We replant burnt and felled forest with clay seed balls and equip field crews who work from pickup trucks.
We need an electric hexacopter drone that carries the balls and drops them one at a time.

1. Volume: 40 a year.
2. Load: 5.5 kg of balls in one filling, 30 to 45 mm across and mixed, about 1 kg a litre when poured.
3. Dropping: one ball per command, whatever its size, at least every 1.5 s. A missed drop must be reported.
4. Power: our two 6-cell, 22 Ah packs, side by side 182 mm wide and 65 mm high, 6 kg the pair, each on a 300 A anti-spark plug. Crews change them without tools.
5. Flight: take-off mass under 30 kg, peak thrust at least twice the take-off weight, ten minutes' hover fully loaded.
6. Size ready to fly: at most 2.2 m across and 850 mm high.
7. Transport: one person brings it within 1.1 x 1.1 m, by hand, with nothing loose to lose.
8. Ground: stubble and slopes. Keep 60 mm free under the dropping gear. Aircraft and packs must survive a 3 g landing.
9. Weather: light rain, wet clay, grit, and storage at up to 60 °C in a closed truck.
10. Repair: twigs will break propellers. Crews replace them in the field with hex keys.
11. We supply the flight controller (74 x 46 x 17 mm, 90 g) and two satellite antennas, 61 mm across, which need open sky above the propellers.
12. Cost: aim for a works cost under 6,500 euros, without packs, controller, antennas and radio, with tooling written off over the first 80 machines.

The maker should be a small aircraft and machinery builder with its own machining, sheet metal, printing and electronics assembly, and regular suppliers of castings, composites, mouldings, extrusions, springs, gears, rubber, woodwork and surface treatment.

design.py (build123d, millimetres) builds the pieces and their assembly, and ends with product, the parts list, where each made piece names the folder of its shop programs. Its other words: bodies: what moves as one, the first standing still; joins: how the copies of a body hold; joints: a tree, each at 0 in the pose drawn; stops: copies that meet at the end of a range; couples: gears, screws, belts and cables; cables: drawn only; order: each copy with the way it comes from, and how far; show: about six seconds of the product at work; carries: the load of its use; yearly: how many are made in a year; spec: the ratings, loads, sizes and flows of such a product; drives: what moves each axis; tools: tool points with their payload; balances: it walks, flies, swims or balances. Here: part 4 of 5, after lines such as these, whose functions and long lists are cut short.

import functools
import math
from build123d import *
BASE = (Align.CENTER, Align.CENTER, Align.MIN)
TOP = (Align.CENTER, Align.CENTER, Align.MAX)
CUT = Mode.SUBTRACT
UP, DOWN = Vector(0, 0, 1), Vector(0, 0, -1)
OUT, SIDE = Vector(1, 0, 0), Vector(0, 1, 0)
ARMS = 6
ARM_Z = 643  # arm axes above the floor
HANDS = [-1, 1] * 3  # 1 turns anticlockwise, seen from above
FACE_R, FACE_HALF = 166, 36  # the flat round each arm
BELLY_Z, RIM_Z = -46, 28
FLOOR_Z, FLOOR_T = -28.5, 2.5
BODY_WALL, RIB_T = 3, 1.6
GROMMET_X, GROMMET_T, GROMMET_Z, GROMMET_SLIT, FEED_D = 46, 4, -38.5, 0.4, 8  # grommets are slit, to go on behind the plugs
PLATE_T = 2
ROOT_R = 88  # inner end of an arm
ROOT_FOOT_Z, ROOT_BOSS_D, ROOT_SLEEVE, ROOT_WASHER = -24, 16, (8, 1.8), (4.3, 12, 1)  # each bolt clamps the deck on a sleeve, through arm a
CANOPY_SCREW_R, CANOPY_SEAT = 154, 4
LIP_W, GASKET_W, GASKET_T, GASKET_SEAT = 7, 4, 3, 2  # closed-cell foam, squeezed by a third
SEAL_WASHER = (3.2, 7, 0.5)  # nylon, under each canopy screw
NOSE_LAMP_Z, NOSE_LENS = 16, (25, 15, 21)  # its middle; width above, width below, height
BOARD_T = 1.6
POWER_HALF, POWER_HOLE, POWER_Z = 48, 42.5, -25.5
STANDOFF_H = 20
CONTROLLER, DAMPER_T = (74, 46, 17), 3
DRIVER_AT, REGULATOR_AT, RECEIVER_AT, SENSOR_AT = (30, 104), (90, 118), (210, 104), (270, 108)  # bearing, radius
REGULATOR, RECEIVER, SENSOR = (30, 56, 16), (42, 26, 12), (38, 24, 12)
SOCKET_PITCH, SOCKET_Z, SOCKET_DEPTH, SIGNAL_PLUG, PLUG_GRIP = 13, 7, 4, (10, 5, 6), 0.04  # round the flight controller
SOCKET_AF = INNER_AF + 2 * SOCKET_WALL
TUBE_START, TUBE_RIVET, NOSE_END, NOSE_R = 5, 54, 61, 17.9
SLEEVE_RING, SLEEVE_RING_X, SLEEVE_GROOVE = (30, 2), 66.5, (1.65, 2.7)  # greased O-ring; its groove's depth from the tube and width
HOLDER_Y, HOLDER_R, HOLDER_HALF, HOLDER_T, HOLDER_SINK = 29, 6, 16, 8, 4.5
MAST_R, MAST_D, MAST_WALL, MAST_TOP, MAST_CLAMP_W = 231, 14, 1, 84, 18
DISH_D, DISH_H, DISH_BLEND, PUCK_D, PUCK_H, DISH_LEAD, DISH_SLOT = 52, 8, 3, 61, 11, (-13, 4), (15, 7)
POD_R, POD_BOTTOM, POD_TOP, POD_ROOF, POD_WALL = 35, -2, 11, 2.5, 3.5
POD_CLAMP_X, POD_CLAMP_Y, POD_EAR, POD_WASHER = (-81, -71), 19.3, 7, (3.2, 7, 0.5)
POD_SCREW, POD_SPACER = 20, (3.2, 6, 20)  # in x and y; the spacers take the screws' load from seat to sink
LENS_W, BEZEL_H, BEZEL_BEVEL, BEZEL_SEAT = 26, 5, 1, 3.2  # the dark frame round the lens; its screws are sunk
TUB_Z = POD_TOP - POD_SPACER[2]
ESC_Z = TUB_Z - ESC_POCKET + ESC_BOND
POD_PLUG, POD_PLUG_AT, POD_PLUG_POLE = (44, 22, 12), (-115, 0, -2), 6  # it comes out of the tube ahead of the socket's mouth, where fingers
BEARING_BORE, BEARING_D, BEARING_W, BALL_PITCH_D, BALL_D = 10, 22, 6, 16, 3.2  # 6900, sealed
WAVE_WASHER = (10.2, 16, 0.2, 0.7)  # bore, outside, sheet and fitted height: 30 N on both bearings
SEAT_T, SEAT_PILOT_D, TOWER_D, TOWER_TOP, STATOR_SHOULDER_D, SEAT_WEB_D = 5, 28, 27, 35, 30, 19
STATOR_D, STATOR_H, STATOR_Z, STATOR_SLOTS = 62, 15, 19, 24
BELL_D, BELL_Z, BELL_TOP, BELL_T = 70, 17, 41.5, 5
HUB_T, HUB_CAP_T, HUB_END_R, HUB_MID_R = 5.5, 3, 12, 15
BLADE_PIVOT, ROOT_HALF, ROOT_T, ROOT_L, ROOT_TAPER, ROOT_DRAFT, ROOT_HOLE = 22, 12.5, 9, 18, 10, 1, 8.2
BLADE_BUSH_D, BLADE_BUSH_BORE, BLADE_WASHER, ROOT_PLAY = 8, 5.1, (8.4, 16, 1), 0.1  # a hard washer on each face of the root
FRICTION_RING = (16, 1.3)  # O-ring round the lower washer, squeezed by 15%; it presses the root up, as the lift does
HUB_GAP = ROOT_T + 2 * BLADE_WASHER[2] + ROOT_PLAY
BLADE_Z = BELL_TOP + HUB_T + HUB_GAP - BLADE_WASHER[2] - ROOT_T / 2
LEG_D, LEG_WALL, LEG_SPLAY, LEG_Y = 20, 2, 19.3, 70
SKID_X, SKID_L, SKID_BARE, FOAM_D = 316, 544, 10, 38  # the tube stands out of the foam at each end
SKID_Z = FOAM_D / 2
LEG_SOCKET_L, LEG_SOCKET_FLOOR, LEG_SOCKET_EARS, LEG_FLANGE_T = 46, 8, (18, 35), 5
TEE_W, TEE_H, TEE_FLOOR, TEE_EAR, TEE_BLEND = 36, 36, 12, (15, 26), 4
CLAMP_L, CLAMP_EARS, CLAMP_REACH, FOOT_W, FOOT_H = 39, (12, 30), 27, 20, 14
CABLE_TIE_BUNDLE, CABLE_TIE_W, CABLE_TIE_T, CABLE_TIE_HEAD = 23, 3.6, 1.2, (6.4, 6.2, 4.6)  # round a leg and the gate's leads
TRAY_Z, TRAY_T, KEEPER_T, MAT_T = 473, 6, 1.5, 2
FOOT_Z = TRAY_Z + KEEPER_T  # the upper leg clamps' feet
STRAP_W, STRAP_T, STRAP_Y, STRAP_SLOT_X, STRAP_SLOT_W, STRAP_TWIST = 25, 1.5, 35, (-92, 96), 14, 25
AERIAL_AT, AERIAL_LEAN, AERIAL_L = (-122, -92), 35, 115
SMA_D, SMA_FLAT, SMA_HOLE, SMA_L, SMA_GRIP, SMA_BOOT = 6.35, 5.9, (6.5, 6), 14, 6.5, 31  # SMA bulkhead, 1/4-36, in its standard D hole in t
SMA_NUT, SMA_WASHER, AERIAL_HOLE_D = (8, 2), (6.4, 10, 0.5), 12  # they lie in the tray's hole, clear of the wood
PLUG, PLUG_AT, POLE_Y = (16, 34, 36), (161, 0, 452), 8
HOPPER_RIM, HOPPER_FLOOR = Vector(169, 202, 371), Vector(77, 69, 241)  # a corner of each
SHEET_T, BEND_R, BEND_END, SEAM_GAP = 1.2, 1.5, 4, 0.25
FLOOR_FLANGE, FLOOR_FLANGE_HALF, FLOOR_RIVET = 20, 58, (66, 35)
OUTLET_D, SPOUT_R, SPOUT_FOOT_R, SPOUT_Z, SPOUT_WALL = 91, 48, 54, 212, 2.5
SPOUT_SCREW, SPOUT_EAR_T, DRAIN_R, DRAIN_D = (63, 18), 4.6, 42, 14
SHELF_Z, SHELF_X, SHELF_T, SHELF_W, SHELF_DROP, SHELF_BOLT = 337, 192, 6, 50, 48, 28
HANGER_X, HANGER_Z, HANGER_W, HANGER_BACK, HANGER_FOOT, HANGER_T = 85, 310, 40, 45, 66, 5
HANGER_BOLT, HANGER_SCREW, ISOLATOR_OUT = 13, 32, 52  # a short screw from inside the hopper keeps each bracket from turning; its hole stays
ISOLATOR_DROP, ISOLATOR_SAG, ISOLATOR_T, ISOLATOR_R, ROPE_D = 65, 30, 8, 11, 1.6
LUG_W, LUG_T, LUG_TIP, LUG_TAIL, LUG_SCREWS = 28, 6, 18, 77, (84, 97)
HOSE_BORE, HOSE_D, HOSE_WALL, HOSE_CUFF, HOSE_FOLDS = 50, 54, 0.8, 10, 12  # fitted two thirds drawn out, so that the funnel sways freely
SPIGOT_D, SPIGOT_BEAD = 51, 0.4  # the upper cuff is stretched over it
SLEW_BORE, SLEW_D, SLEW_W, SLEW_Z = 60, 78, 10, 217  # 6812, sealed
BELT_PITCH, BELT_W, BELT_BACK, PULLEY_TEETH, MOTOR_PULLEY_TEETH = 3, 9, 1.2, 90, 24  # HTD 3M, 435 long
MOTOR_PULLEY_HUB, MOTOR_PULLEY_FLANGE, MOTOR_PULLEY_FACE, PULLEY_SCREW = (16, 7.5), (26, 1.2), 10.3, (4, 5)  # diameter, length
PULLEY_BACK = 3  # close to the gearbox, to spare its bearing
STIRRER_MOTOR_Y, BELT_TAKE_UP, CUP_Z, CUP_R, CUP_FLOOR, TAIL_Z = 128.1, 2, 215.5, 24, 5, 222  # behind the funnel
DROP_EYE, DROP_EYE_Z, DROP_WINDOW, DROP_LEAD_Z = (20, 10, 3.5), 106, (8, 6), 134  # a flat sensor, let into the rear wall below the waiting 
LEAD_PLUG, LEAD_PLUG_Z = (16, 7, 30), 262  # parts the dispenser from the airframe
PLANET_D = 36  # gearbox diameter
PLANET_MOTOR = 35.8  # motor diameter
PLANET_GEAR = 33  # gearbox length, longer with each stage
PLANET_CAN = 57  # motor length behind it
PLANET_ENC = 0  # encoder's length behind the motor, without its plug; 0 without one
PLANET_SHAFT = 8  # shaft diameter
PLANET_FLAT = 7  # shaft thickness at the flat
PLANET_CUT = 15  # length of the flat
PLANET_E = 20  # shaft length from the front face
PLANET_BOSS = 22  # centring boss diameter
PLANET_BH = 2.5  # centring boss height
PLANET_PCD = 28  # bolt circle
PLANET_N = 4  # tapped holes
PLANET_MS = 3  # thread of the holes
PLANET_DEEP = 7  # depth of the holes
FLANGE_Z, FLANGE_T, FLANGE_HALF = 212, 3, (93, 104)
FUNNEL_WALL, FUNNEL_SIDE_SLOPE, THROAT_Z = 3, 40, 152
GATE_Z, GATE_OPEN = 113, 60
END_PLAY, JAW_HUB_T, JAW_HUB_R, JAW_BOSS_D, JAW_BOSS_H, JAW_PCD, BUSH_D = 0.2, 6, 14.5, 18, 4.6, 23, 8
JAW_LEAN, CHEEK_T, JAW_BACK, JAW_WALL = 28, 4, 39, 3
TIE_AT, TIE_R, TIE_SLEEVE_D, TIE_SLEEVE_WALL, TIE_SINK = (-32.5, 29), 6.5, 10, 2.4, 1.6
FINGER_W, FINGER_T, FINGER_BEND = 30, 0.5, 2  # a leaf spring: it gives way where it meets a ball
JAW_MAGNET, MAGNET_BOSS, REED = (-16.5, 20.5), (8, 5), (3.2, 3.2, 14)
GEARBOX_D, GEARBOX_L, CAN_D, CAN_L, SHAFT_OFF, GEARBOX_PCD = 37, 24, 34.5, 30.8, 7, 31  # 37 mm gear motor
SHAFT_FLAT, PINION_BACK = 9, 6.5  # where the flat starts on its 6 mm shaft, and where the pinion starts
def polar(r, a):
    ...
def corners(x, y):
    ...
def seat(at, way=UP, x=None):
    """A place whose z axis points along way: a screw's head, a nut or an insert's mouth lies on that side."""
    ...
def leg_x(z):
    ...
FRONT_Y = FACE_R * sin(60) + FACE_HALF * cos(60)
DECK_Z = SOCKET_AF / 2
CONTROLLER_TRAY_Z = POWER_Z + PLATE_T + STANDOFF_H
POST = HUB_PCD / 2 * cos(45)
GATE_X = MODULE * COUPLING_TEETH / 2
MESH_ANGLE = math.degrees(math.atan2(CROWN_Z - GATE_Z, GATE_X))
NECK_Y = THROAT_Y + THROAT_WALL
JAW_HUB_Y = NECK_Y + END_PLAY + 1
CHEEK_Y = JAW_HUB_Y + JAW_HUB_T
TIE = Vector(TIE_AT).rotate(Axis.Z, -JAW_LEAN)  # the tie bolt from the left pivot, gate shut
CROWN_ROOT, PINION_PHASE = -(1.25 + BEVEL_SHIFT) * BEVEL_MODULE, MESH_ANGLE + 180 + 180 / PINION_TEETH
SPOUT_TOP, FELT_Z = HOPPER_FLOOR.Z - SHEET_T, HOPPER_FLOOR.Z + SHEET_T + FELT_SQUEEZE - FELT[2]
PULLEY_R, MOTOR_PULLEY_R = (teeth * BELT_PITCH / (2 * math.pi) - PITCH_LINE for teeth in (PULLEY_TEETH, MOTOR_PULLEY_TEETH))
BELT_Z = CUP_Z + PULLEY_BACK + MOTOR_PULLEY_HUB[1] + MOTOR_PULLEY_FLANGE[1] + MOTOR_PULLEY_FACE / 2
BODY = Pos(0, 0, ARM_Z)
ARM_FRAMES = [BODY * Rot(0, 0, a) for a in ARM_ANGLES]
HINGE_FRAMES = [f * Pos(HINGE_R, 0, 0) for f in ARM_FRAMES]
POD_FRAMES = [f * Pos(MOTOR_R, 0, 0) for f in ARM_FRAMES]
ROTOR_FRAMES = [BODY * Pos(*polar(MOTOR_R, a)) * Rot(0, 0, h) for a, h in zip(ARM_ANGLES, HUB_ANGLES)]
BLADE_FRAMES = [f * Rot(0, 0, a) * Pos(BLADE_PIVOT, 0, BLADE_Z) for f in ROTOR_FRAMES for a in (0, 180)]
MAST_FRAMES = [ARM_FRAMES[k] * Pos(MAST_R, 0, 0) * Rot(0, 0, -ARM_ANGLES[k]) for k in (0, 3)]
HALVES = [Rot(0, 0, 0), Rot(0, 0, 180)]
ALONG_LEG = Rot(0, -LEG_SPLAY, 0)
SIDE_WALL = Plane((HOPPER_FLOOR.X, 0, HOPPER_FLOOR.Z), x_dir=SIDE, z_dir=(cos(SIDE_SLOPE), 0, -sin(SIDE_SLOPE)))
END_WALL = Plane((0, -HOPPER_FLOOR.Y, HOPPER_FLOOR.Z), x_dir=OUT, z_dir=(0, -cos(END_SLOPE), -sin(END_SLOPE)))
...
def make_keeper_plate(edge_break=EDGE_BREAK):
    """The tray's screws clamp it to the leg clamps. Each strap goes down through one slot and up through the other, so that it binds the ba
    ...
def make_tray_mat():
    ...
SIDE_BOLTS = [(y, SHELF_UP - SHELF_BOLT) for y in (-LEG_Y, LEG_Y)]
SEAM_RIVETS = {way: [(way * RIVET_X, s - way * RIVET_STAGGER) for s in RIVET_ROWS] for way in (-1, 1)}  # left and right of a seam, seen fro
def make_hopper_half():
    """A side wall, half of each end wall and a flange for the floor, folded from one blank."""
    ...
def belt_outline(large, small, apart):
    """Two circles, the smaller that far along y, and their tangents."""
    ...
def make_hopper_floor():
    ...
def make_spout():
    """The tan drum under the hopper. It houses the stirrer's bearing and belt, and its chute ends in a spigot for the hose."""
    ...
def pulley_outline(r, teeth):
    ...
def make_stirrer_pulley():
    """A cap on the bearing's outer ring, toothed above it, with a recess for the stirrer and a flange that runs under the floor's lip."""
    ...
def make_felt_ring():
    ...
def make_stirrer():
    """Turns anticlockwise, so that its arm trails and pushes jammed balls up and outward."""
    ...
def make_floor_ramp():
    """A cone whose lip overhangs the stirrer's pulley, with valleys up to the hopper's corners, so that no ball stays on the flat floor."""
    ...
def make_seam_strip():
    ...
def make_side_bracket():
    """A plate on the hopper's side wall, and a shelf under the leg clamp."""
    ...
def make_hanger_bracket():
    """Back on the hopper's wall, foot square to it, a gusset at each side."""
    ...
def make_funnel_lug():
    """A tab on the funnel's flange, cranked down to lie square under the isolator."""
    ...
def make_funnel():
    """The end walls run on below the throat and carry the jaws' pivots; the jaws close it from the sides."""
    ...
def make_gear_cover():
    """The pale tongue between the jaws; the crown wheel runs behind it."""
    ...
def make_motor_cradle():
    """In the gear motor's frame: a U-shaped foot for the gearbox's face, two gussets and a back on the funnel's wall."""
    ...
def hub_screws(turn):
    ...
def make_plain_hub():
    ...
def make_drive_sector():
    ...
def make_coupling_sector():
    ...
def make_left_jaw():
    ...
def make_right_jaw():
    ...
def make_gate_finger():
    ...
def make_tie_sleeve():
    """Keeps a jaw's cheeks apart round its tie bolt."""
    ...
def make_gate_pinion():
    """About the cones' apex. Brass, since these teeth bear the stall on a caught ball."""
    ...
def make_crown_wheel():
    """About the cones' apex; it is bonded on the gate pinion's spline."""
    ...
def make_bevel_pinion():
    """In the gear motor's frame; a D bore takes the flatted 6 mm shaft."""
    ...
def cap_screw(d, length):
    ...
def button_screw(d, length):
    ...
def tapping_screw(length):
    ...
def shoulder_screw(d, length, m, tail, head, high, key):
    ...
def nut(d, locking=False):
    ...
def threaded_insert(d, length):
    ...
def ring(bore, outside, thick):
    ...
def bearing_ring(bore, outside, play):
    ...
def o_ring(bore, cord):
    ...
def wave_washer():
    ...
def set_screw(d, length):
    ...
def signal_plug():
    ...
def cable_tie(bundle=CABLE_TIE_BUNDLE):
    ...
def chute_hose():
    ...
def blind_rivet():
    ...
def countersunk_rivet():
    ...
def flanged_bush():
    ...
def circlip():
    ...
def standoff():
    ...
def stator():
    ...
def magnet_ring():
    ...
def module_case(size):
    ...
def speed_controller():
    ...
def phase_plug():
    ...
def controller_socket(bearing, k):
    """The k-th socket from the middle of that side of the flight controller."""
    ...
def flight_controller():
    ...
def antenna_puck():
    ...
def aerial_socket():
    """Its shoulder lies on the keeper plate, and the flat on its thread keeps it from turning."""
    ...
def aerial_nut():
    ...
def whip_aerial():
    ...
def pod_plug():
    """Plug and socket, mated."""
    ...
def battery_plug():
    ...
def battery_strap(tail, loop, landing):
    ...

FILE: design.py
def rope_isolator():
    """Two lobed plates and four loops of wire rope, as it hangs under the funnel's weight."""
    low = Vector(0, -ISOLATOR_SAG, -ISOLATOR_DROP)
    with BuildPart() as isolator:
        with BuildSketch(Plane.XY.offset(-ISOLATOR_T), Plane(low)):
            Circle(ISOLATOR_R)
            with PolarLocations(ISOLATOR_R, 4, 45):
                Circle(4.5)
        extrude(amount=ISOLATOR_T)
        for a in range(45, 360, 90):
            out = Vector(polar(1, a))
            bosses([seat(out * ISOLATOR_R + DOWN * (ISOLATOR_T + 2.5), DOWN), seat(low + out * ISOLATOR_R + UP * (ISOLATOR_T + 2.5))], 4.5, 2.5)  # heads of the screws that grip the rope
            start, end = out * (ISOLATOR_R + 2) + DOWN * ISOLATOR_T / 2, low + out * (ISOLATOR_R + 2) + UP * ISOLATOR_T / 2
            with BuildLine() as rope:
                Spline(start, (start + end) / 2 + out * 16, end, tangents=(out + DOWN * 0.3, DOWN * 0.3 - out))
            with BuildSketch(Plane(start, z_dir=rope.line % 0)):
                Circle(ROPE_D / 2)
            sweep(path=rope.line)
        holes([Location(), seat(low, DOWN)], 4, ISOLATOR_T)
    return isolator.part


def gear_motor():
    end = GEARBOX_L + CAN_L
    with BuildPart() as motor:
        with Locations((0, -SHAFT_OFF, 0)):
            Cylinder(GEARBOX_D / 2, GEARBOX_L, align=TOP)
            Cylinder(CAN_D / 2, end, align=TOP)
        fillet(motor.edges().group_by(Axis.Z)[0], 2)
        with Locations((0, -SHAFT_OFF, -end)):
            Cylinder(5, 2.5, align=TOP)  # rear bearing
            with Locations((-11, 0), (11, 0)):
                Box(0.5, 3, 6, align=TOP)  # terminals
        with Locations((0, -SHAFT_OFF, -GEARBOX_L - 7)):
            with PolarLocations(CAN_D / 2, 2, -25):
                Box(3, 3.5, 9, mode=CUT)  # vents
        holes([seat(Vector(0, -SHAFT_OFF, 12 - end) + way * CAN_D / 2, way) for a in (70, 250) for way in [Vector(polar(1, a))]], 4, 0.8)  # dimples that hold the magnets
        Cylinder(6, 6, align=BASE)
        Cylinder(3.03, 12, mode=CUT)
        holes([Pos(0, -SHAFT_OFF, 0) * Pos(*polar(GEARBOX_PCD / 2, a)) for a in range(30, 360, 60)], 3, 3)
    return motor.part


def gear_motor_shaft():
    with BuildPart() as shaft:
        add(turned([(0, -5.9), (3, -5.9), (3, 20.5), (2.5, 21), (0, 21)]))
        with Locations((0, 2.5, SHAFT_FLAT)):
            Box(6, 2, 16, align=(Align.CENTER, Align.MIN, Align.MIN), mode=CUT)
    return shaft.part


def make_planet_gearbox():
    with BuildPart() as box:
        with Locations((0, 0, -PLANET_GEAR / 2)):
            Cylinder(PLANET_D / 2, PLANET_GEAR)
        chamfer(box.edges(), 0.4)
        with BuildSketch(Plane.XY.offset(-PLANET_DEEP - 1), Plane.XY.offset(2 - PLANET_GEAR)):
            Circle(PLANET_D / 2)
            Circle(PLANET_D / 2 - 0.4, mode=Mode.SUBTRACT)
        extrude(amount=0.5, mode=Mode.SUBTRACT)  # joints of front cover, ring gear and motor flange
        with Locations((0, 0, PLANET_BH / 2)):
            Cylinder(PLANET_BOSS / 2, PLANET_BH)
        with PolarLocations(PLANET_PCD / 2, PLANET_N, 45):
            Cylinder(PLANET_MS / 2, 2 * PLANET_DEEP, mode=Mode.SUBTRACT)
        Cylinder(PLANET_SHAFT / 2 + 0.1, 2 * PLANET_DEEP, mode=Mode.SUBTRACT)
    return box.part


def make_planet_motor():
    end = -PLANET_GEAR - PLANET_CAN
    with BuildPart() as motor:
        with Locations((0, 0, end + PLANET_CAN / 2)):
            Cylinder(PLANET_MOTOR / 2, PLANET_CAN)
        fillet(motor.edges().group_by(Axis.Z)[0], PLANET_MOTOR * 0.03)
        with Locations((0, 0, end + PLANET_CAN * 0.45)):
            Cylinder(PLANET_MOTOR / 2 + 0.08, PLANET_CAN * 0.6)  # flux ring rolled round the can
        if PLANET_ENC:
            with Locations((0, 0, end - PLANET_ENC / 2)):
                Cylinder(PLANET_MOTOR * 0.45, PLANET_ENC)  # encoder under its cap
            with Locations((0, -PLANET_MOTOR * 0.2, end - PLANET_ENC - 2)):
                Box(15, 5, 5)  # six-way plug
            with Locations((0, -PLANET_MOTOR * 0.2, end - PLANET_ENC - 3)):
                Box(13, 3.6, 4, mode=Mode.SUBTRACT)
        else:
            with Locations((0, 0, end - 1)):
                Cylinder(PLANET_MOTOR * 0.16, 2)  # rear bearing
            with Locations((PLANET_MOTOR * 0.33, 0, end - 2.5), (-PLANET_MOTOR * 0.33, 0, end - 2.5)):
                Box(0.5, PLANET_MOTOR * 0.09, 7)  # terminals
    return motor.part


def make_planet_shaft():
    with BuildPart() as shaft:
        with Locations((0, 0, (PLANET_E - PLANET_DEEP) / 2)):
            Cylinder(PLANET_SHAFT / 2, PLANET_E + PLANET_DEEP)
        chamfer(shaft.edges().group_by(Axis.Z)[-1], 0.4)
        with Locations((PLANET_FLAT, 0, PLANET_E - PLANET_CUT / 2)):
            Box(PLANET_SHAFT, PLANET_SHAFT, PLANET_CUT, mode=Mode.SUBTRACT)  # the flat
    return shaft.part


def motor_pulley():
    (hub, hub_l), (flange, flange_t) = MOTOR_PULLEY_HUB, MOTOR_PULLEY_FLANGE
    length = hub_l + 2 * flange_t + MOTOR_PULLEY_FACE
    with BuildPart() as pulley:
        Cylinder(hub / 2, hub_l, align=BASE)
        bosses([lifted(hub_l + flange_t), lifted(length)], flange, flange_t)
        extrude(Plane.XY.offset(hub_l + flange_t) * pulley_outline(MOTOR_PULLEY_R, MOTOR_PULLEY_TEETH), MOTOR_PULLEY_FACE)
        holes([lifted(length)], PLANET_SHAFT + 0.02, length)
        holes([seat((0, hub / 2, hub_l / 2), SIDE)], PULLEY_SCREW[0], hub / 2)
    return pulley.part


def stirrer_belt():
    with BuildPart() as belt:
        with BuildSketch():
            add(belt_outline(PULLEY_R + BELT_BACK, MOTOR_PULLEY_R + BELT_BACK, STIRRER_MOTOR_Y))
            add(belt_outline(PULLEY_R, MOTOR_PULLEY_R, STIRRER_MOTOR_Y), mode=CUT)
        extrude(amount=BELT_W / 2, both=True)
    return belt.part


def block(size, align=Align.CENTER):
    with BuildPart() as piece:
        Box(*size, align=align)
    return piece.part


# ---------------------------------------------------------------- where each copy stands


def along_arm(x):
    return seat((x, 0, 0), OUT, UP)


def lifted(z):
    return Pos(0, 0, z)


TRAY = lifted(TRAY_Z)
LEG_SOCKETS = on_legs(ARM_Z + BELLY_Z)
LEG_CLAMPS = on_legs(FOOT_Z, CLAMP_REACH) + on_legs(SHELF_Z, CLAMP_REACH)
TEES = within(on_legs(SKID_Z), [ALONG_LEG])
CORNER_FRAMES = within(HALVES, [Pos(x, 0, 0) for x in (-HANGER_X, HANGER_X)])
HANGERS = within(CORNER_FRAMES, [HANGER])
SHELVES = within(HALVES, [Pos(SHELF_ROOT, y, SHELF_Z) for y in (-LEG_Y, LEG_Y)])
SIDE_BOLT_SEATS = within(HALVES, [Location(SIDE_WALL) * Pos(p) for p in SIDE_BOLTS])
HANGER_BOLT_SEATS = within(HANGERS, [seat((0, 0, HANGER_BOLT), -SIDE)])
LUG_SCREW_SEATS = within(CORNER_FRAMES, [Pos(0, -y, FLANGE_Z) for y in LUG_SCREWS])
JAWS = [FRONT * Pos(way * GATE_X, GATE_Z, 0) * Rot(0, 0, way * JAW_LEAN) for way in (-1, 1)]
FINGERS = [JAWS[0], JAWS[1] * Rot(0, 180, 0)]
JAW_HUBS = [p * lifted(JAW_HUB_Y - NECK_Y) for p in JAW_PIVOTS]
TIES = [seat((way * (GATE_X - TIE.X), 0, GATE_Z + TIE.Y), -SIDE) for way in (-1, 1)]
LAMPS = within(POD_FRAMES, [POD_LAMP]) + [BODY * NOSE_LAMP * lifted(-BOARD_T)]
HUB_TOP = BELL_TOP + HUB_T + HUB_GAP + HUB_CAP_T
CONTROLLER_Z = CONTROLLER_TRAY_Z + PLATE_T + DAMPER_T
TURNED_GROMMETS = (2, 5)  # arms whose signal lead comes from the other side
ARM_SOCKETS = [(0, 0), (90, -2), (90, 2), (180, 0), (270, -2), (270, 2)]  # side and place on the flight controller
OTHER_SOCKETS = [(0, 1), (180, -1), (270, 1), (180, 1), (0, -1), (270, 0), (90, -1)]  # antennas, supply, receiver, gate driver, nose lamp, drop sensor
CABLE_TIES, TIE_OFFSET = (420, 290), (CABLE_TIE_BUNDLE - LEG_D) / 2
DISPENSER_PLUG = Pos(leg_x(LEAD_PLUG_Z), LEG_Y - (LEG_D + LEAD_PLUG[1]) / 2, LEAD_PLUG_Z) * ALONG_LEG
FRONT_STRAP = [(-106, 46)], [(80, 20), (50, 15), (14, 14), (-18, 32), (-46, 54), (-64, 38)], -68
REAR_STRAP = [(-97, 22)], [(82, 22), (54, 16), (30, 30), (4, 38), (-28, 26)], -44

PLACES = {
    "Body": [BODY],
    "Gasket": [BODY * lifted(RIM_Z - GASKET_SEAT)],
    "Canopy": [BODY * lifted(RIM_Z)],
    "Deck": [BODY * lifted(DECK_Z)],
    "Belly plate": [BODY * lifted(BELLY_Z - PLATE_T)],
    "Lead grommet": within(HALVES, [BODY * seat((GROMMET_X, 0, GROMMET_Z), OUT, SIDE)]),
    "Body insert": within([BODY], CANOPY_INSERTS + BELLY_INSERTS + POWER_INSERTS + LEG_INSERTS + DRIVER_INSERTS),
    "Gate grommet": within([BODY], [p * lifted(-FLOOR_T) for p in LEAD_HOLES[:1]]),
    "Floor grommet": within([BODY], [p * lifted(-FLOOR_T) for p in LEAD_HOLES[1:]]),
    "Seal washer": within([BODY], [p * lifted(CANOPY_SEAT) for p in CANOPY_INSERTS]),
    "Canopy screw": within([BODY], [p * lifted(CANOPY_SEAT + SEAL_WASHER[2]) for p in CANOPY_INSERTS]),
    "Belly screw": within([BODY], [p * lifted(PLATE_T) for p in BELLY_INSERTS]),
    "Root sleeve": within([BODY], [p * TURNED_OVER for p in ROOT_FEET]),
    "Root washer": within([BODY], ROOT_FEET),
    "Root bolt": within([BODY], [p * lifted(ROOT_WASHER[2]) for p in ROOT_FEET]),
    "Root nut": within([BODY], [p * lifted(PLATE_T) for p in ROOT_TOPS]),
    "Distribution board": [BODY * lifted(POWER_Z)],
    "Standoff": within([BODY], [p * lifted(PLATE_T) for p in POWER_INSERTS]),
    "Controller tray": [BODY * lifted(CONTROLLER_TRAY_Z)],
    "Board screw": within([BODY], [p * lifted(STANDOFF_H + 2 * PLATE_T) for p in POWER_INSERTS] + [p * lifted(BOARD_T) for p in DRIVER_INSERTS]),
    "Damper pad": [BODY * lifted(CONTROLLER_TRAY_Z + PLATE_T)],
    "Flight controller": [BODY * lifted(CONTROLLER_Z)],

    "Signal plug": [BODY * lifted(CONTROLLER_Z) * controller_socket(*at) * lifted(-SOCKET_DEPTH) for at in ARM_SOCKETS + OTHER_SOCKETS],
    "Gate driver": [BODY * bay(DRIVER_AT) * lifted(5)],
    "Regulator": [BODY * bay(REGULATOR_AT)],
    "Receiver": [BODY * bay(RECEIVER_AT)],
    "Power module": [BODY * bay(SENSOR_AT)],
    "Nose lens": [BODY * seat((0, BODY_WALL - 1 - FRONT_Y, NOSE_LAMP_Z), -SIDE, OUT)],
    "Lamp board": LAMPS,
    "Nose lamp screw": within([BODY * NOSE_LAMP * lifted(-BOARD_T)], [p * TURNED_OVER for p in LAMP_HOLES]),
    "Arm grommet": [arm * (seat((ROOT_R, 0, 0), -OUT, -SIDE) if k in TURNED_GROMMETS else seat((ROOT_R - GROMMET_T, 0, 0), OUT, SIDE)) for k, arm in enumerate(ARM_FRAMES)],
    "Inner arm": within(ARM_FRAMES, [Pos(ROOT_R, 0, 0)]),
    "Root collar": within(ARM_FRAMES, [along_arm(FACE_R)]),
    "Inner hinge": HINGE_FRAMES,
    "Hinge screw": within(HINGE_FRAMES, HINGE_SCREWS),
    "Outer hinge": HINGE_FRAMES,
    "Pivot bolt": within(HINGE_FRAMES, [PIVOT_BOLT]),
    "Pivot nut": within(HINGE_FRAMES, [PIVOT_NUT]),
    "Lock sleeve": HINGE_FRAMES,
    "Sleeve ring": within(HINGE_FRAMES, [along_arm(SLEEVE_RING_X)]),
    "Arm holder": within(HINGE_FRAMES, [Pos(0, HOLDER_Y, 0)]),
    "Holder bolt": within(HINGE_FRAMES, [HOLDER_BOLT]),
    "Holder nut": within(HINGE_FRAMES, [HOLDER_NUT]),
    "Outer arm": within(HINGE_FRAMES, [along_arm(TUBE_START)]),
    "Tube rivet": within(HINGE_FRAMES, [TUBE_RIVET_SEAT]),
    "Pod plug": within(POD_FRAMES, [Pos(POD_PLUG_AT)]),
    "Mast clamp": MAST_FRAMES,
    "Mast insert": within(MAST_FRAMES, [MAST_INSERT]),
    "Mast screw": within(MAST_FRAMES, [MAST_INSERT * lifted(1)]),
    "Mast": within(MAST_FRAMES, [lifted(SOCKET_AF / 2)]),
    "Antenna dish": within(MAST_FRAMES, [lifted(MAST_TOP)]),
    "Satellite antenna": within(MAST_FRAMES, [lifted(MAST_TOP + DISH_H)]),
    "Pod housing": POD_FRAMES,
    "Pod clamp washer": within(POD_FRAMES, POD_CLAMP_SCREWS),
    "Pod clamp screw": within(POD_FRAMES, [p * lifted(POD_WASHER[2]) for p in POD_CLAMP_SCREWS]),
    "Pod clamp nut": within(POD_FRAMES, POD_CLAMP_NUTS),
    "Pod rivet": within(POD_FRAMES, [POD_RIVET_SEAT]),
    "Pod spacer": within(POD_FRAMES, [Pos(x, y, TUB_Z) for x, y in corners(POD_SCREW, POD_SCREW)]),
    "Heat sink": within(POD_FRAMES, [lifted(POD_BOTTOM)]),
    "Speed controller": within(POD_FRAMES, [lifted(ESC_Z)]),
    "Pod screw": within(POD_FRAMES, POD_SCREWS),
    "Pod lens": within(POD_FRAMES, [POD_LAMP * lifted(BOARD_T)]),
    "Lens bezel": within(POD_FRAMES, [POD_LAMP * lifted(BOARD_T)]),
    "Lens screw": within(POD_FRAMES, [POD_LAMP * p * lifted(BOARD_T + BEZEL_SEAT) for p in LAMP_HOLES]),
    "Motor seat": POD_FRAMES,
    "Phase plug": POD_FRAMES,
    "Stator": within(POD_FRAMES, [lifted(STATOR_Z)]),
    "Bearing outer ring": within(POD_FRAMES, [lifted(POD_TOP), lifted(TOWER_TOP - BEARING_W)]),
    "Bearing inner ring": within(POD_FRAMES, [lifted(POD_TOP), lifted(TOWER_TOP - BEARING_W)]),
    "Bell": ROTOR_FRAMES,
    "Magnet ring": within(ROTOR_FRAMES, [lifted(STATOR_Z)]),
    "Rotor shaft": ROTOR_FRAMES,
    "Rotor spacer": within(ROTOR_FRAMES, [lifted(TOWER_TOP)]),
    "Wave washer": within(ROTOR_FRAMES, [lifted(BELL_ROOF - WAVE_WASHER[3])]),
    "Circlip": within(ROTOR_FRAMES, [lifted(POD_TOP - 1)]),
    "Hub": within(ROTOR_FRAMES, [lifted(BELL_TOP)]),
    "Hub cap": within(ROTOR_FRAMES, [lifted(HUB_TOP - HUB_CAP_T)]),
    "Hub screw": within(ROTOR_FRAMES, [Pos(x, y, HUB_TOP) for x, y in corners(POST, POST)]),
    "Left blade": [f for k, f in enumerate(BLADE_FRAMES) if HANDS[k // 2] > 0],
    "Right blade": [f for k, f in enumerate(BLADE_FRAMES) if HANDS[k // 2] < 0],
    "Blade washer": within(BLADE_FRAMES, [lifted(-ROOT_T / 2 - ROOT_PLAY - BLADE_WASHER[2]), lifted(ROOT_T / 2)]),
    "Blade bush": within(BLADE_FRAMES, [lifted(-ROOT_T / 2 - ROOT_PLAY - BLADE_WASHER[2])]),
    "Friction ring": within(BLADE_FRAMES, [lifted(-(ROOT_T + ROOT_PLAY + BLADE_WASHER[2]) / 2)]),
    "Blade screw": within(BLADE_FRAMES, [lifted(HUB_TOP - BLADE_Z)]),
    "Leg socket": LEG_SOCKETS,
    "Leg screw": within([BODY], [p * lifted(LEG_FLANGE_T) for p in LEG_INSERTS]),
    "Leg": within(TEES, [lifted(TEE_FLOOR)]),
    "Tee": TEES,
    "Skid": within(HALVES, [seat((SKID_X, -SKID_L / 2, SKID_Z), SIDE)]),
    "Foam sleeve": within(HALVES, [seat((SKID_X, way * (LEG_Y + TEE_W / 2), SKID_Z), SIDE * way) for way in (-1, 1)]),
    "Leg clamp": LEG_CLAMPS,
    "Clamp insert": within(LEG_CLAMPS, [TURNED_OVER]),
    "Pinch screw": within(TEES, TEE_SCREWS) + within(LEG_CLAMPS, CLAMP_PINCH) + within(LEG_SOCKETS, SOCKET_PINCH),
    "Cable tie": [Pos(leg_x(z), LEG_Y - TIE_OFFSET, z) * ALONG_LEG * Rot(90, 0, 0) * Rot(0, 90, 0) for z in CABLE_TIES],
    "Dispenser plug": [DISPENSER_PLUG],
    "Tray": [TRAY],
    "Keeper plate": [TRAY],
    "Tray mat": [lifted(FOOT_Z)],
    "Front strap": [TRAY * Pos(0, -STRAP_Y, 0)],
    "Rear strap": [TRAY * Pos(0, STRAP_Y, 0)],
    "Tray washer": within(LEG_CLAMPS[:4], [TURNED_OVER * lifted(KEEPER_T + TRAY_T)]),
    "Tray screw": within(LEG_CLAMPS[:4], [TURNED_OVER * lifted(KEEPER_T + TRAY_T + 0.8)]),
    "Battery plug": within(HALVES, [Pos(PLUG_AT)]),
    "Aerial socket": [Pos(*AERIAL_AT, FOOT_Z)],
    "Aerial washer": [TRAY * Pos(AERIAL_AT) * TURNED_OVER],
    "Aerial nut": [TRAY * Pos(AERIAL_AT) * TURNED_OVER * lifted(SMA_WASHER[2])],
    "Whip aerial": [Pos(*AERIAL_AT, FOOT_Z - SMA_L + SMA_GRIP)],
    "Hopper half": HALVES,
    "Hopper floor": [lifted(HOPPER_FLOOR.Z)],
    "Spout": [Location()],
    "Spout screw": [p * lifted(2 * SHEET_T + SPOUT_EAR_T) for p in RAMP_INSERTS],
    "Floor ramp": [lifted(HOPPER_FLOOR.Z)],
    "Ramp insert": RAMP_INSERTS,
    "Stirrer bearing inner ring": [lifted(SLEW_Z)],
    "Stirrer bearing outer ring": [lifted(SLEW_Z)],
    "Stirrer pulley": [Location()],
    "Felt ring": [lifted(FELT_Z)],
    "Stirrer": [Location()],
    "Stirrer screw": STIRRER_SCREWS,
    "Stirrer belt": [lifted(BELT_Z)],
    "Stirrer gearbox": [STIRRER_MOTOR],
    "Stirrer motor": [STIRRER_MOTOR],
    "Stirrer motor shaft": [STIRRER_MOTOR * Rot(0, 0, 90)],
    "Stirrer motor screw": within([STIRRER_MOTOR], PLANET_SCREWS),
    "Motor pulley": [STIRRER_MOTOR * lifted(PULLEY_BACK)],
    "Pulley screw": [STIRRER_MOTOR * seat((0, PLANET_FLAT - PLANET_SHAFT / 2 + PULLEY_SCREW[1], PULLEY_BACK + MOTOR_PULLEY_HUB[1] / 2), SIDE)],
    "Chute hose": [Location()],
    "Hose tie": [lifted(SPOUT_Z - HOSE_CUFF / 2) * Rot(90, 0, 0)],
    "Seam strip": within(HALVES, [Location(END_WALL)]),
    "Blind rivet": within(HALVES, [Location(END_WALL) * Pos(x, y, SHEET_T) for x, y in SEAM_RIVETS[-1] + SEAM_RIVETS[1]]) + [seat((x, y, HOPPER_FLOOR.Z - SHEET_T), DOWN) for x, y in corners(*FLOOR_RIVET)],
    "Side bracket": SHELVES,
    "Side bolt": within(SIDE_BOLT_SEATS, [TURNED_OVER * lifted(SHEET_T)]),
    "Side nut": within(SIDE_BOLT_SEATS, [lifted(SHELF_T)]),
    "Shelf screw": within(LEG_CLAMPS[4:], [TURNED_OVER * lifted(SHELF_T)]),
    "Hanger bracket": HANGERS,
    "Hanger insert": within(HANGERS, [HANGER_INSERT]),
    "Hanger screw": within(HANGERS, [HANGER_INSERT * lifted(SHEET_T)]),
    "Hanger bolt": within(HANGER_BOLT_SEATS, [TURNED_OVER * lifted(SHEET_T)]),
    "Hanger nut": within(HANGER_BOLT_SEATS, [lifted(HANGER_T)]),
    "Rope isolator": within(HANGERS, [Pos(0, -ISOLATOR_OUT, 0)]),
    "Isolator screw": within(HANGERS, [Pos(0, -ISOLATOR_OUT, HANGER_T)]) + within(CORNER_FRAMES, [ISOLATOR_FOOT * TURNED_OVER * lifted(LUG_T)]),
    "Funnel lug": within(CORNER_FRAMES, [lifted(FLANGE_Z)]),
    "Lug screw": within(LUG_SCREW_SEATS, [lifted(LUG_T)]),
    "Lug nut": within(LUG_SCREW_SEATS, [TURNED_OVER * lifted(FLANGE_T)]),
    "Funnel": [Location()],
    "Pivot insert": JAW_PIVOTS,
    "Pivot screw": JAW_PIVOTS,
    "Pivot bush": within(JAW_HUBS, [TURNED_OVER]),
    "Left jaw": JAWS[:1],
    "Right jaw": JAWS[1:],
    "Finger insert": within(FINGERS, FINGER_INSERTS),
    "Gate finger": FINGERS,
    "Finger screw": within(FINGERS, [p * lifted(FINGER_T) for p in FINGER_INSERTS]),
    "Drive sector": [JAW_HUBS[0] * Rot(0, 0, MESH_ANGLE)],
    "Plain hub": [JAW_HUBS[2]],
    "Coupling sector": within(JAW_HUBS[1::2], [Rot(0, 0, COUPLING_PHASE)]),
    "Jaw screw": within(JAW_HUBS, [Pos(x, y, JAW_HUB_T + CHEEK_T) for x, y in hub_screws(0)]),
    "Tie bolt": within(TIES, [lifted(CHEEK_Y + CHEEK_T - TIE_SINK)]),
    "Tie sleeve": within(TIES, [lifted(-CHEEK_Y)]),
    "Tie nut": within(TIES, [TURNED_OVER * lifted(CHEEK_Y + CHEEK_T)]),
    "Jaw magnet": [JAWS[1] * Pos(-JAW_MAGNET[0], JAW_MAGNET[1], CHEEK_Y - MAGNET_BOSS[1])],
    "Reed switch": REEDS,
    "Drop sensor": [DROP_SENSOR],
    "Axle insert": [CROWN_AXLE],
    "Crown axle": [CROWN_AXLE],
    "Gate pinion": [CROWN * Rot(0, 0, PINION_PHASE)],
    "Crown wheel": [CROWN],
    "Bevel pinion": [GATE_MOTOR],
    "Gear motor": [GATE_MOTOR],
    "Gear motor shaft": [GATE_MOTOR],
    "Motor cradle": [GATE_MOTOR],
    "Gearbox screw": within([GATE_MOTOR], GEARBOX_SCREWS),
    "Cradle insert": within([GATE_MOTOR], CRADLE_INSERTS),
    "Cradle screw": within([GATE_MOTOR], [p * lifted(FUNNEL_WALL) for p in CRADLE_INSERTS]),
    "Gear cover": [Location()],
    "Cover screw": COVER_SCREWS,
}
PLACES["Pinch nut"] = within(PLACES["Pinch screw"], [ACROSS_EAR])


def copies(name, piece):
    return [place * piece for place in PLACES[name]]


if __name__ == "__main__":
    assembly = Compound(children=[
        *copies("Body", make_body()),  # Body
        *copies("Gasket", make_gasket()),  # Gasket
        *copies("Canopy", make_canopy()),  # Canopy
        *copies("Deck", make_deck()),  # Deck
        *copies("Belly plate", make_belly_plate()),  # Belly plate
        *copies("Lead grommet", make_lead_grommet()),  # Lead grommet
        *copies("Body insert", threaded_insert(3, 5)),  # Body insert
        *copies("Gate grommet", make_gate_grommet()),  # Gate grommet
        *copies("Floor grommet", make_floor_grommet()),  # Floor grommet
        *copies("Seal washer", ring(*SEAL_WASHER)),  # Seal washer
        *copies("Canopy screw", cap_screw(3, 10)),  # Canopy screw
        *copies("Belly screw", button_screw(3, 8)),  # Belly screw
        *copies("Root sleeve", make_root_sleeve()),  # Root sleeve
        *copies("Root washer", ring(*ROOT_WASHER)),  # Root washer
        *copies("Root bolt", cap_screw(4, 55)),  # Root bolt
        *copies("Root nut", nut(4, True)),  # Root nut
        *copies("Distribution board", make_distribution_board()),  # Distribution board
        *copies("Standoff", standoff()),  # Standoff
        *copies("Controller tray", make_controller_tray()),  # Controller tray
        *copies("Board screw", button_screw(3, 6)),  # Board screw
        *copies("Damper pad", make_damper_pad()),  # Damper pad
        *copies("Flight controller", flight_controller()),  # Flight controller
        *copies("Signal plug", signal_plug()),  # Signal plug
        *copies("Gate driver", make_gate_driver()),  # Gate driver
        *copies("Regulator", module_case(REGULATOR)),  # Regulator
        *copies("Receiver", module_case(RECEIVER)),  # Receiver
        *copies("Power module", module_case(SENSOR)),  # Power module
        *copies("Nose lens", make_nose_lens()),  # Nose lens
        *copies("Lamp board", make_lamp_board()),  # Lamp board
        *copies("Nose lamp screw", tapping_screw(6.5)),  # Nose lamp screw
        *copies("Arm grommet", make_arm_grommet()),  # Arm grommet
        *copies("Inner arm", make_inner_arm()),  # Inner arm
        *copies("Root collar", make_root_collar()),  # Root collar
        *copies("Inner hinge", make_inner_hinge()),  # Inner hinge
        *copies("Hinge screw", button_screw(3, 6)),  # Hinge screw
        *copies("Outer hinge", make_outer_hinge()),  # Outer hinge
        *copies("Pivot bolt", cap_screw(5, 60)),  # Pivot bolt
        *copies("Pivot nut", nut(5, True)),  # Pivot nut
        *copies("Lock sleeve", make_lock_sleeve()),  # Lock sleeve
        *copies("Sleeve ring", o_ring(*SLEEVE_RING)),  # Sleeve ring
        *copies("Arm holder", make_arm_holder()),  # Arm holder
        *copies("Holder bolt", cap_screw(4, 50)),  # Holder bolt
        *copies("Holder nut", nut(4, True)),  # Holder nut
        *copies("Outer arm", make_outer_arm()),  # Outer arm
        *copies("Tube rivet", countersunk_rivet()),  # Tube rivet
        *copies("Pod plug", pod_plug()),  # Pod plug
        *copies("Mast clamp", make_mast_clamp()),  # Mast clamp
        *copies("Mast insert", threaded_insert(3, 4)),  # Mast insert
        *copies("Mast screw", button_screw(3, 6)),  # Mast screw
        *copies("Mast", make_mast()),  # Mast
        *copies("Antenna dish", make_antenna_dish()),  # Antenna dish
        *copies("Satellite antenna", antenna_puck()),  # Satellite antenna
        *copies("Pod housing", make_pod_housing()),  # Pod housing
        *copies("Pod clamp washer", ring(*POD_WASHER)),  # Pod clamp washer
        *copies("Pod clamp screw", cap_screw(3, 16)),  # Pod clamp screw
        *copies("Pod clamp nut", nut(3, True)),  # Pod clamp nut
        *copies("Pod rivet", countersunk_rivet()),  # Pod rivet
        *copies("Pod spacer", ring(*POD_SPACER)),  # Pod spacer
        *copies("Heat sink", make_heat_sink()),  # Heat sink
        *copies("Speed controller", speed_controller()),  # Speed controller
        *copies("Pod screw", cap_screw(3, 28)),  # Pod screw
        *copies("Pod lens", make_pod_lens()),  # Pod lens
        *copies("Lens bezel", make_lens_bezel()),  # Lens bezel
        *copies("Lens screw", tapping_screw(9.5)),  # Lens screw
        *copies("Motor seat", make_motor_seat()),  # Motor seat
        *copies("Phase plug", phase_plug()),  # Phase plug
        *copies("Stator", stator()),  # Stator
        *copies("Bearing outer ring", bearing_ring(14.3, BEARING_D, 0)),  # Bearing outer ring
        *copies("Bearing inner ring", bearing_ring(BEARING_BORE, 13.8, 0.02)),  # Bearing inner ring
        *copies("Bell", make_bell()),  # Bell
        *copies("Magnet ring", magnet_ring()),  # Magnet ring
        *copies("Rotor shaft", make_rotor_shaft()),  # Rotor shaft
        *copies("Rotor spacer", make_rotor_spacer()),  # Rotor spacer
        *copies("Wave washer", wave_washer()),  # Wave washer
        *copies("Circlip", circlip()),  # Circlip
        *copies("Hub", make_hub()),  # Hub
        *copies("Hub cap", make_hub_cap()),  # Hub cap
        *copies("Hub screw", cap_screw(3, 25)),  # Hub screw
        *copies("Left blade", make_left_blade()),  # Left blade
        *copies("Right blade", make_right_blade()),  # Right blade
        *copies("Blade washer", ring(*BLADE_WASHER)),  # Blade washer
        *copies("Blade bush", make_blade_bush()),  # Blade bush
        *copies("Friction ring", o_ring(*FRICTION_RING)),  # Friction ring
        *copies("Blade screw", button_screw(5, 20)),  # Blade screw
        *copies("Leg socket", make_leg_socket()),  # Leg socket
        *copies("Leg screw", cap_screw(3, 10)),  # Leg screw
        *copies("Leg", make_leg()),  # Leg
        *copies("Tee", make_tee()),  # Tee
        *copies("Skid", make_skid()),  # Skid
        *copies("Foam sleeve", make_foam_sleeve()),  # Foam sleeve
        *copies("Leg clamp", make_leg_clamp()),  # Leg clamp
        *copies("Clamp insert", threaded_insert(4, 8)),  # Clamp insert
        *copies("Pinch screw", cap_screw(3, 16)),  # Pinch screw
        *copies("Pinch nut", nut(3, True)),  # Pinch nut
        *copies("Cable tie", cable_tie()),  # Cable tie
        *copies("Dispenser plug", block(LEAD_PLUG)),  # Dispenser plug
        *copies("Tray", make_tray()),  # Tray
        *copies("Keeper plate", make_keeper_plate()),  # Keeper plate
        *copies("Tray mat", make_tray_mat()),  # Tray mat
        *copies("Front strap", battery_strap(*FRONT_STRAP)),  # Front strap
        *copies("Rear strap", battery_strap(*REAR_STRAP)),  # Rear strap
        *copies("Tray washer", ring(4.3, 9, 0.8)),  # Tray washer
        *copies("Tray screw", cap_screw(4, 16)),  # Tray screw
        *copies("Battery plug", battery_plug()),  # Battery plug
        *copies("Aerial socket", aerial_socket()),  # Aerial socket
        *copies("Aerial washer", ring(*SMA_WASHER)),  # Aerial washer
        *copies("Aerial nut", aerial_nut()),  # Aerial nut
        *copies("Whip aerial", whip_aerial()),  # Whip aerial
        *copies("Hopper half", make_hopper_half()),  # Hopper half
        *copies("Hopper floor", make_hopper_floor()),  # Hopper floor
        *copies("Spout", make_spout()),  # Spout
        *copies("Spout screw", cap_screw(3, 12)),  # Spout screw
        *copies("Floor ramp", make_floor_ramp()),  # Floor ramp
        *copies("Ramp insert", threaded_insert(3, 5)),  # Ramp insert
        *copies("Stirrer bearing inner ring", ring(SLEW_BORE, 68.8, SLEW_W)),  # Stirrer bearing inner ring
        *copies("Stirrer bearing outer ring", ring(69.2, SLEW_D, SLEW_W)),  # Stirrer bearing outer ring
        *copies("Stirrer pulley", make_stirrer_pulley()),  # Stirrer pulley
        *copies("Felt ring", make_felt_ring()),  # Felt ring

        *copies("Stirrer", make_stirrer()),  # Stirrer
        *copies("Stirrer screw", tapping_screw(9.5)),  # Stirrer screw
        *copies("Stirrer belt", stirrer_belt()),  # Stirrer belt
        *copies("Stirrer gearbox", make_planet_gearbox()),  # Stirrer gearbox
        *copies("Stirrer motor", make_planet_motor()),  # Stirrer motor
        *copies("Stirrer motor shaft", make_planet_shaft()),  # Stirrer motor shaft
        *copies("Stirrer motor screw", button_screw(3, 10)),  # Stirrer motor screw
        *copies("Motor pulley", motor_pulley()),  # Motor pulley
        *copies("Pulley screw", set_screw(*PULLEY_SCREW)),  # Pulley screw
        *copies("Chute hose", chute_hose()),  # Chute hose
        *copies("Hose tie", cable_tie(SPIGOT_D + 2 * HOSE_WALL)),  # Hose tie
        *copies("Seam strip", make_seam_strip()),  # Seam strip
        *copies("Blind rivet", blind_rivet()),  # Blind rivet
        *copies("Side bracket", make_side_bracket()),  # Side bracket
        *copies("Side bolt", button_screw(5, 16)),  # Side bolt
        *copies("Side nut", nut(5, True)),  # Side nut
        *copies("Shelf screw", cap_screw(4, 14)),  # Shelf screw
        *copies("Hanger bracket", make_hanger_bracket()),  # Hanger bracket
        *copies("Hanger insert", threaded_insert(3, 4)),  # Hanger insert
        *copies("Hanger screw", button_screw(3, 5)),  # Hanger screw
        *copies("Hanger bolt", button_screw(4, 12)),  # Hanger bolt
        *copies("Hanger nut", nut(4, True)),  # Hanger nut
        *copies("Rope isolator", rope_isolator()),  # Rope isolator
        *copies("Isolator screw", button_screw(4, 12)),  # Isolator screw
        *copies("Funnel lug", make_funnel_lug()),  # Funnel lug
        *copies("Lug screw", button_screw(4, 16)),  # Lug screw
        *copies("Lug nut", nut(4, True)),  # Lug nut
        *copies("Funnel", make_funnel()),  # Funnel
        *copies("Pivot insert", threaded_insert(5, 10)),  # Pivot insert
        *copies("Pivot screw", shoulder_screw(6, 12, 5, 9.5, 10, 4.5, 3)),  # Pivot screw
        *copies("Pivot bush", flanged_bush()),  # Pivot bush
        *copies("Left jaw", make_left_jaw()),  # Left jaw
        *copies("Right jaw", make_right_jaw()),  # Right jaw
        *copies("Finger insert", threaded_insert(3, 5)),  # Finger insert
        *copies("Gate finger", make_gate_finger()),  # Gate finger
        *copies("Finger screw", button_screw(3, 6)),  # Finger screw
        *copies("Drive sector", make_drive_sector()),  # Drive sector
        *copies("Plain hub", make_plain_hub()),  # Plain hub
        *copies("Coupling sector", make_coupling_sector()),  # Coupling sector
        *copies("Jaw screw", cap_screw(2, 8)),  # Jaw screw
        *copies("Tie bolt", cap_screw(5, 90)),  # Tie bolt
        *copies("Tie sleeve", make_tie_sleeve()),  # Tie sleeve
        *copies("Tie nut", nut(5, True)),  # Tie nut
        *copies("Jaw magnet", turned([(0, 0), (2, 0), (2, 2), (0, 2)])),  # Jaw magnet
        *copies("Reed switch", block(REED)),  # Reed switch
        *copies("Drop sensor", block(DROP_EYE, BASE)),  # Drop sensor
        *copies("Axle insert", threaded_insert(3, 6)),  # Axle insert
        *copies("Crown axle", shoulder_screw(4, 6, 3, 7, 7, 3, 2)),  # Crown axle
        *copies("Gate pinion", make_gate_pinion()),  # Gate pinion
        *copies("Crown wheel", make_crown_wheel()),  # Crown wheel
        *copies("Bevel pinion", make_bevel_pinion()),  # Bevel pinion
        *copies("Gear motor", gear_motor()),  # Gear motor
        *copies("Gear motor shaft", gear_motor_shaft()),  # Gear motor shaft
        *copies("Motor cradle", make_motor_cradle()),  # Motor cradle
        *copies("Gearbox screw", button_screw(3, 6)),  # Gearbox screw
        *copies("Cradle insert", threaded_insert(4, 8)),  # Cradle insert
        *copies("Cradle screw", button_screw(4, 10)),  # Cradle screw
        *copies("Gear cover", make_gear_cover()),  # Gear cover
        *copies("Cover screw", tapping_screw(9.5)),  # Cover screw
    ])


# ---------------------------------------------------------------- the product


def every(*names):
    return [f"{name}-{n + 1}" for name in names for n in range(len(PLACES[name]))]


def share(k, *names, of=ARMS):
    """The copies of these pieces that belong to arm k (or to the k-th of so many)."""
    return [copy for name in names for n in [len(PLACES[name]) // of] for copy in every(name)[k * n:(k + 1) * n]]


def place_of(copy):
    name, _, n = copy.rpartition("-")
    return PLACES[name][int(n) - 1]


def point(frame, *at):
    return [round(v, 3) for v in (frame * Pos(*at)).position]


def heading(frame, way=UP):
    return [round(v, 5) for v in ((frame * Pos(Vector(way))).position - frame.position).normalized()]


def put(pieces, travel, way=UP):
    """Steps that bring each copy in along its own axis; those that come the same way share a step."""
    steps = {}
    for copy in pieces:
        steps.setdefault(tuple(heading(place_of(copy), way)), []).append(copy)
    return [{"put": together, "from": list(source), "travel": travel} for source, together in steps.items()]


def built_aside(name, steps, source, travel):
    return [{"group": name, "steps": steps}, {"put": [f"@{name}"], "from": list(source), "travel": travel}]


def first(*pieces):
    return [{"put": list(pieces)}]


def paired(these, those, how):
    return [[a, b, how] for a, b in zip(these, those * len(these) if len(those) == 1 else those)]


def made(name, material, finish, **more):
    return {name: {"folder": name.lower().replace(" ", "_"), "material": material, "finish": finish, **more}}


def bought(name, what, finish="stainless steel", **more):
    return {name: {"bought": what, "finish": finish, **more}}


def tapped(d, pitch, start, end, male=False):
    return {"male": male, "d": d, "pitch": pitch, "from": list(start), "to": list(end)}


BLACK, WHITE, ORANGE = "#26272a plastic", "#ece9e2 plastic", "#ee6a24 plastic"
ANODISED, CARBON = "#1c1d20 anodised aluminium", "#333436 anodised aluminium"
BAR, SHEET, PROFILE = "aluminium 6061-T6", "aluminium 5052-H32", "aluminium 6063-T6"
MOTOR = "brushless outrunner motor 6215, 180 KV, 1750 W, frameless stator and rotor"
GEAR_MOTOR = "gear motor 37 mm, 12 V, 100 rpm, 0.35 N m"
STIRRER_GEAR_MOTOR = "planetary gear motor 36 mm, 12 V, 300 rpm, 0.6 N m"
SLEW_BEARING = "thin section bearing 60 x 78 x 10, radial, 11.4 kN, sealed"
TUBE_RIVET_NAME = "blind rivet 3.2 x 8, countersunk, aluminium, grip 3.5 to 5"
STRAP = "hook-and-loop strap 25 x 600"
GEARBOX_THREADS = [tapped(3, 0.5, (x, y - SHAFT_OFF, 0), (x, y - SHAFT_OFF, -3)) for a in range(30, 360, 60) for x, y in [polar(GEARBOX_PCD / 2, a)]]
PLANET_THREADS = [tapped(3, 0.5, (x, y, 0), (x, y, -PLANET_DEEP)) for p in PLANET_SCREWS for x, y, _ in [p.position]]
RUBBER = ("rubber EPDM", "black rubber")

pieces = {
    **made("Body", "PA12", BLACK), **made("Canopy", "PA12", BLACK), **made("Gasket", "foam", "black foam"),
    **made("Lead grommet", *RUBBER), **made("Arm grommet", *RUBBER), **made("Floor grommet", *RUBBER), **made("Gate grommet", *RUBBER),
    **made("Deck", SHEET, ANODISED), **made("Belly plate", SHEET, CARBON), **made("Controller tray", SHEET, "aluminium"), **made("Damper pad", "foam", "dark grey foam"),
    **made("Distribution board", "FR4", "green"), **made("Gate driver", "FR4", "green"), **made("Lamp board", "FR4", "white"),
    **made("Nose lens", "resin", "#e6e2d6 plastic"), **made("Pod lens", "PETG", "#e6dfc6 plastic"), **made("Lens bezel", "PA12", BLACK),
    **made("Inner arm", PROFILE, ANODISED), **made("Outer arm", BAR, CARBON), **made("Root collar", "PA12", BLACK), **made("Root sleeve", BAR, "aluminium"),
    **made("Inner hinge", "PA12", BLACK), **made("Outer hinge", "PA12", BLACK), **made("Lock sleeve", "PA12", BLACK), **made("Arm holder", "PA12", BLACK),
    **made("Mast clamp", "PA12", BLACK), **made("Mast", BAR, ANODISED), **made("Antenna dish", "PA12", BLACK),
    **made("Pod housing", "PA12", BLACK), **made("Heat sink", BAR, ANODISED), **made("Motor seat", BAR, ANODISED), **made("Bell", BAR, ANODISED),
    **made("Rotor shaft", "stainless steel 303", "stainless steel"), **made("Rotor spacer", "stainless steel 304", "stainless steel"), **made("Blade bush", "stainless steel 303", "stainless steel"),
    **made("Hub", "aluminium 7075-T6", ANODISED), **made("Hub cap", "aluminium 7075-T6", ANODISED),
    **made("Left blade", "PA6-GF30", "#3a3a38 plastic"), **made("Right blade", "PA6-GF30", "#3a3a38 plastic"),
    **made("Leg socket", "PA12", BLACK), **made("Leg", "aluminium 7075-T6", ANODISED), **made("Tee", "PA12", BLACK), **made("Skid", "aluminium 7075-T6", CARBON), **made("Foam sleeve", "foam", "#4a4947 foam"), **made("Leg clamp", "PA12", BLACK),
    **made("Tray", "plywood", "plywood"), **made("Keeper plate", SHEET, ANODISED), **made("Tray mat", *RUBBER),
    **made("Hopper half", SHEET, "aluminium"), **made("Hopper floor", SHEET, "aluminium"), **made("Seam strip", SHEET, "aluminium"), **made("Spout", "PA12", "#e8a880 plastic"), **made("Floor ramp", "PETG", WHITE),
    **made("Stirrer", "PA12", WHITE), **made("Stirrer pulley", "PA12", WHITE), **made("Felt ring", "felt", "grey felt"), **made("Gate pinion", "brass C360", "brass"),
    **made("Gate finger", "stainless spring steel 301", "stainless steel", flexible=True),
    **made("Side bracket", "PETG", WHITE), **made("Hanger bracket", "PETG", ORANGE), **made("Funnel lug", "PETG", ORANGE), **made("Funnel", "PETG", WHITE), **made("Gear cover", "PETG", WHITE),
    **made("Motor cradle", "PETG", ORANGE), **made("Left jaw", "PETG", ORANGE), **made("Right jaw", "PETG", ORANGE), **made("Tie sleeve", BAR, "aluminium"),
    **made("Drive sector", BAR, ANODISED), **made("Coupling sector", BAR, ANODISED), **made("Plain hub", BAR, ANODISED), **made("Crown wheel", "PA12", BLACK), **made("Bevel pinion", "PA12", BLACK),
    **bought("Flight controller", "flight controller with gyros, compass and barometer, 5 V 3 W, 12 outputs", "dark grey plastic", material="aluminium", grams=90),
    **bought("Signal plug", "keyed latching plug, six poles, 1.25 mm pitch, 1 A", "white plastic", material="PA6", grams=0.3),
    **bought("Cable tie", "cable tie 3.6 x 140, nylon, 180 N", "black plastic", material="pa66", grams=0.71, flexible=True),
    **bought("Regulator", "step-down regulator 15 to 60 V in, 12 V 6 A out", "black plastic", material="aluminium", grams=72),
    **bought("Receiver", "radio receiver and telemetry 2.4 GHz, 5 V 1 W", "black plastic", material="ABS", grams=20),
    **bought("Power module", "voltage-sensing power module 60 V in, 5 V 3 A out", "black plastic", material="ABS", grams=28),
    **bought("Satellite antenna", "GNSS antenna with compass, 61 mm, 5 V 0.5 W", "#eee6d4 plastic", material="ASA", grams=40),
    **bought("Speed controller", "potted field-oriented speed controller 12S 80 A, with motor sockets and 5 V lamp output", "black plastic", material="aluminium", grams=55),
    **bought("Stator", MOTOR, "copper", material="steel", grams=205), **bought("Magnet ring", MOTOR, "steel", material="steel", grams=60),
    **bought("Bearing outer ring", "BEARING 6900", "steel"), **bought("Bearing inner ring", "BEARING 6900", "steel"),
    **bought("Circlip", "shaft circlip DIN 471 10 x 1, groove 9.6 x 1.1", "blackened spring steel", material="spring steel", grams=0.43),
    **bought("Front strap", STRAP, "black fabric", material="fabric", grams=16), **bought("Rear strap", STRAP, "black fabric", material="fabric", grams=16),
    **bought("Battery plug", "anti-spark battery plug, 2 poles, 60 V 300 A, 500 A peak, keyed", "#e0a838 plastic", material="PA6", grams=45),
    **bought("Pod plug", "keyed latching plug and socket, two 75 A poles and two signal poles", "black plastic", material="PA6", grams=24),
    **bought("Aerial socket", "SMA bulkhead socket with boot, long thread", "black plastic", material="brass", grams=8, threads=[tapped(SMA_D, 0.706, (0, 0, -1), (0, 0, -SMA_L), True)]),
    **bought("Aerial nut", "SMA bulkhead nut 1/4-36, 8 across flats", "brass", material="brass", grams=0.4, threads=[tapped(SMA_D, 0.706, (0, 0, 0), (0, 0, SMA_NUT[1]))]),
    **bought("Aerial washer", "toothed lock washer 1/4, 10 x 0.5", material="stainless steel", grams=0.15),
    **bought("Whip aerial", "whip aerial 2.4 GHz with SMA knuckle", "black plastic", material="ABS", grams=14, threads=[tapped(SMA_D, 0.706, (0, 0, 0), (0, 0, -SMA_GRIP))]),
    **bought("Rope isolator", "wire rope isolator, four loops of 1.6 mm, M4", "aluminium", material="aluminium", grams=26,
             threads=[tapped(4, 0.7, (0, 0, 0), (0, 0, -ISOLATOR_T)), tapped(4, 0.7, (0, -ISOLATOR_SAG, -ISOLATOR_DROP), (0, -ISOLATOR_SAG, ISOLATOR_T - ISOLATOR_DROP))]),
    **bought("Gear motor", GEAR_MOTOR, "zinc steel", material="steel", grams=158, threads=GEARBOX_THREADS),
    **bought("Gear motor shaft", GEAR_MOTOR, "steel", material="steel", grams=7),
    **bought("Stirrer gearbox", STIRRER_GEAR_MOTOR, "steel", material="steel and zinc", grams=151.8, threads=PLANET_THREADS),
    **bought("Stirrer motor", STIRRER_GEAR_MOTOR, "grey zinc steel", material="zinc steel", grams=215), **bought("Stirrer motor shaft", STIRRER_GEAR_MOTOR, "steel", material="steel C45", grams=11),
    **bought("Stirrer bearing inner ring", SLEW_BEARING, "steel", material="steel", grams=49), **bought("Stirrer bearing outer ring", SLEW_BEARING, "steel", material="steel", grams=55),
    **bought("Motor pulley", "timing pulley HTD 3M, 24 teeth, 9 mm belt, bore 8", "aluminium", material="aluminium", grams=14.3,
             threads=[tapped(4, 0.7, (0, MOTOR_PULLEY_HUB[0] / 2, MOTOR_PULLEY_HUB[1] / 2), (0, PLANET_SHAFT / 2, MOTOR_PULLEY_HUB[1] / 2))]),
    **bought("Stirrer belt", "timing belt round-tooth 3 mm, 9 wide, endless, 435 long, 145 teeth", "black rubber", material="rubber", grams=9.5),
    **bought("Drop sensor", "diffuse photoelectric sensor, flat, 20 x 10 x 3.5, 30 mm range with background suppression, 5 V 20 mA", "black plastic", material="ABS", grams=2),
    **bought("Chute hose", "concertina ducting, polyurethane on a wire spiral, bore 50, cuffed", "clear", material="TPE", grams=20),
    **bought("Hose tie", "cable tie 3.6 x 200, nylon, 180 N", "black plastic", material="pa66", grams=1, flexible=True),
    **bought("Dispenser plug", "keyed latching plug and socket, sealed, nine poles, 3 A", "black plastic", material="PA6", grams=5),
    **bought("Phase plug", "floating motor plug, three 4 mm sprung pins, 80 A", "black plastic", material="PA6", grams=5),
    **bought("Wave washer", "wave spring washer 10 x 16 x 0.2, for 10 mm shaft, 30 N", "steel", material="spring steel", grams=0.19, flexible=True),
    **bought("Root washer", "large or penny washer ISO7093 M4, 12 x 1, zinc steel", "zinc steel", material="mild steel", grams=0.77),
    **bought("Pod spacer", "aluminium round spacer M3 x 20, plain, outside 6", "aluminium", material="aluminium", grams=1.1),
    **bought("Blade washer", "plastic washer M8, 8.4 x 16 x 1, thin, nylon", "white plastic", material="pa66", grams=0.17),
    **bought("Reed switch", "reed switch, moulded, 14 x 3.2 x 3.2, 0.5 A", "black plastic", material="PA6", grams=0.5), **bought("Jaw magnet", "MAGNET 4x2", "nickel"),
    **bought("Pivot bush", "flanged plain bush 6 x 8 x 10, flange 12, plastic", "dark grey plastic", material="PA6", grams=0.41),
    **bought("Pivot screw", "shoulder screw 6 x 12, M5, ISO 7379, 12.9", "zinc steel", material="alloy steel 12.9", grams=6.4, threads=[tapped(5, 0.8, (0, 0, -2.5), (0, 0, -9.5), True)]),
    **bought("Crown axle", "shoulder screw 4 x 6, M3, 12.9", "zinc steel", material="alloy steel 12.9", grams=1.7, threads=[tapped(3, 0.5, (0, 0, -1.5), (0, 0, -7), True)]),
    **bought("Standoff", "male-female hexagon standoff M3 x 20 + 6, 5.5 across flats, brass", "brass", material="brass", grams=4.45,
             threads=[tapped(3, 0.5, (0, 0, -0.75), (0, 0, -6), True), tapped(3, 0.5, (0, 0, STANDOFF_H), (0, 0, STANDOFF_H - 6))]),
    **bought("Blind rivet", "blind rivet 3.2 x 6, dome, aluminium, grip 1.5 to 3.5", "aluminium", material="aluminium", grams=0.34, set=True),
    **bought("Tube rivet", TUBE_RIVET_NAME, "aluminium", material="aluminium", grams=0.41, set=True), **bought("Pod rivet", TUBE_RIVET_NAME, "aluminium", material="aluminium", grams=0.41, set=True),
    **bought("Body insert", "INSERT M3x5", "brass"), **bought("Canopy screw", "ISO4762 M3x10"), **bought("Belly screw", "ISO7380 M3x8"),
    **bought("Root bolt", "ISO4762 M4x55"), **bought("Root nut", "ISO10511 M4"), **bought("Board screw", "ISO7380 M3x6"),
    **bought("Nose lamp screw", "TAPPING 2.2x6.5"), **bought("Hinge screw", "ISO7380 M3x6"), **bought("Pivot bolt", "ISO4762 M5x60"),
    **bought("Pivot nut", "ISO7040 M5"), **bought("Holder bolt", "ISO4762 M4x50"), **bought("Holder nut", "ISO10511 M4"),
    **bought("Seal washer", "NYLON M3", "white plastic"), **bought("Mast insert", "INSERT M3x4", "brass"), **bought("Mast screw", "ISO7380 M3x6"),
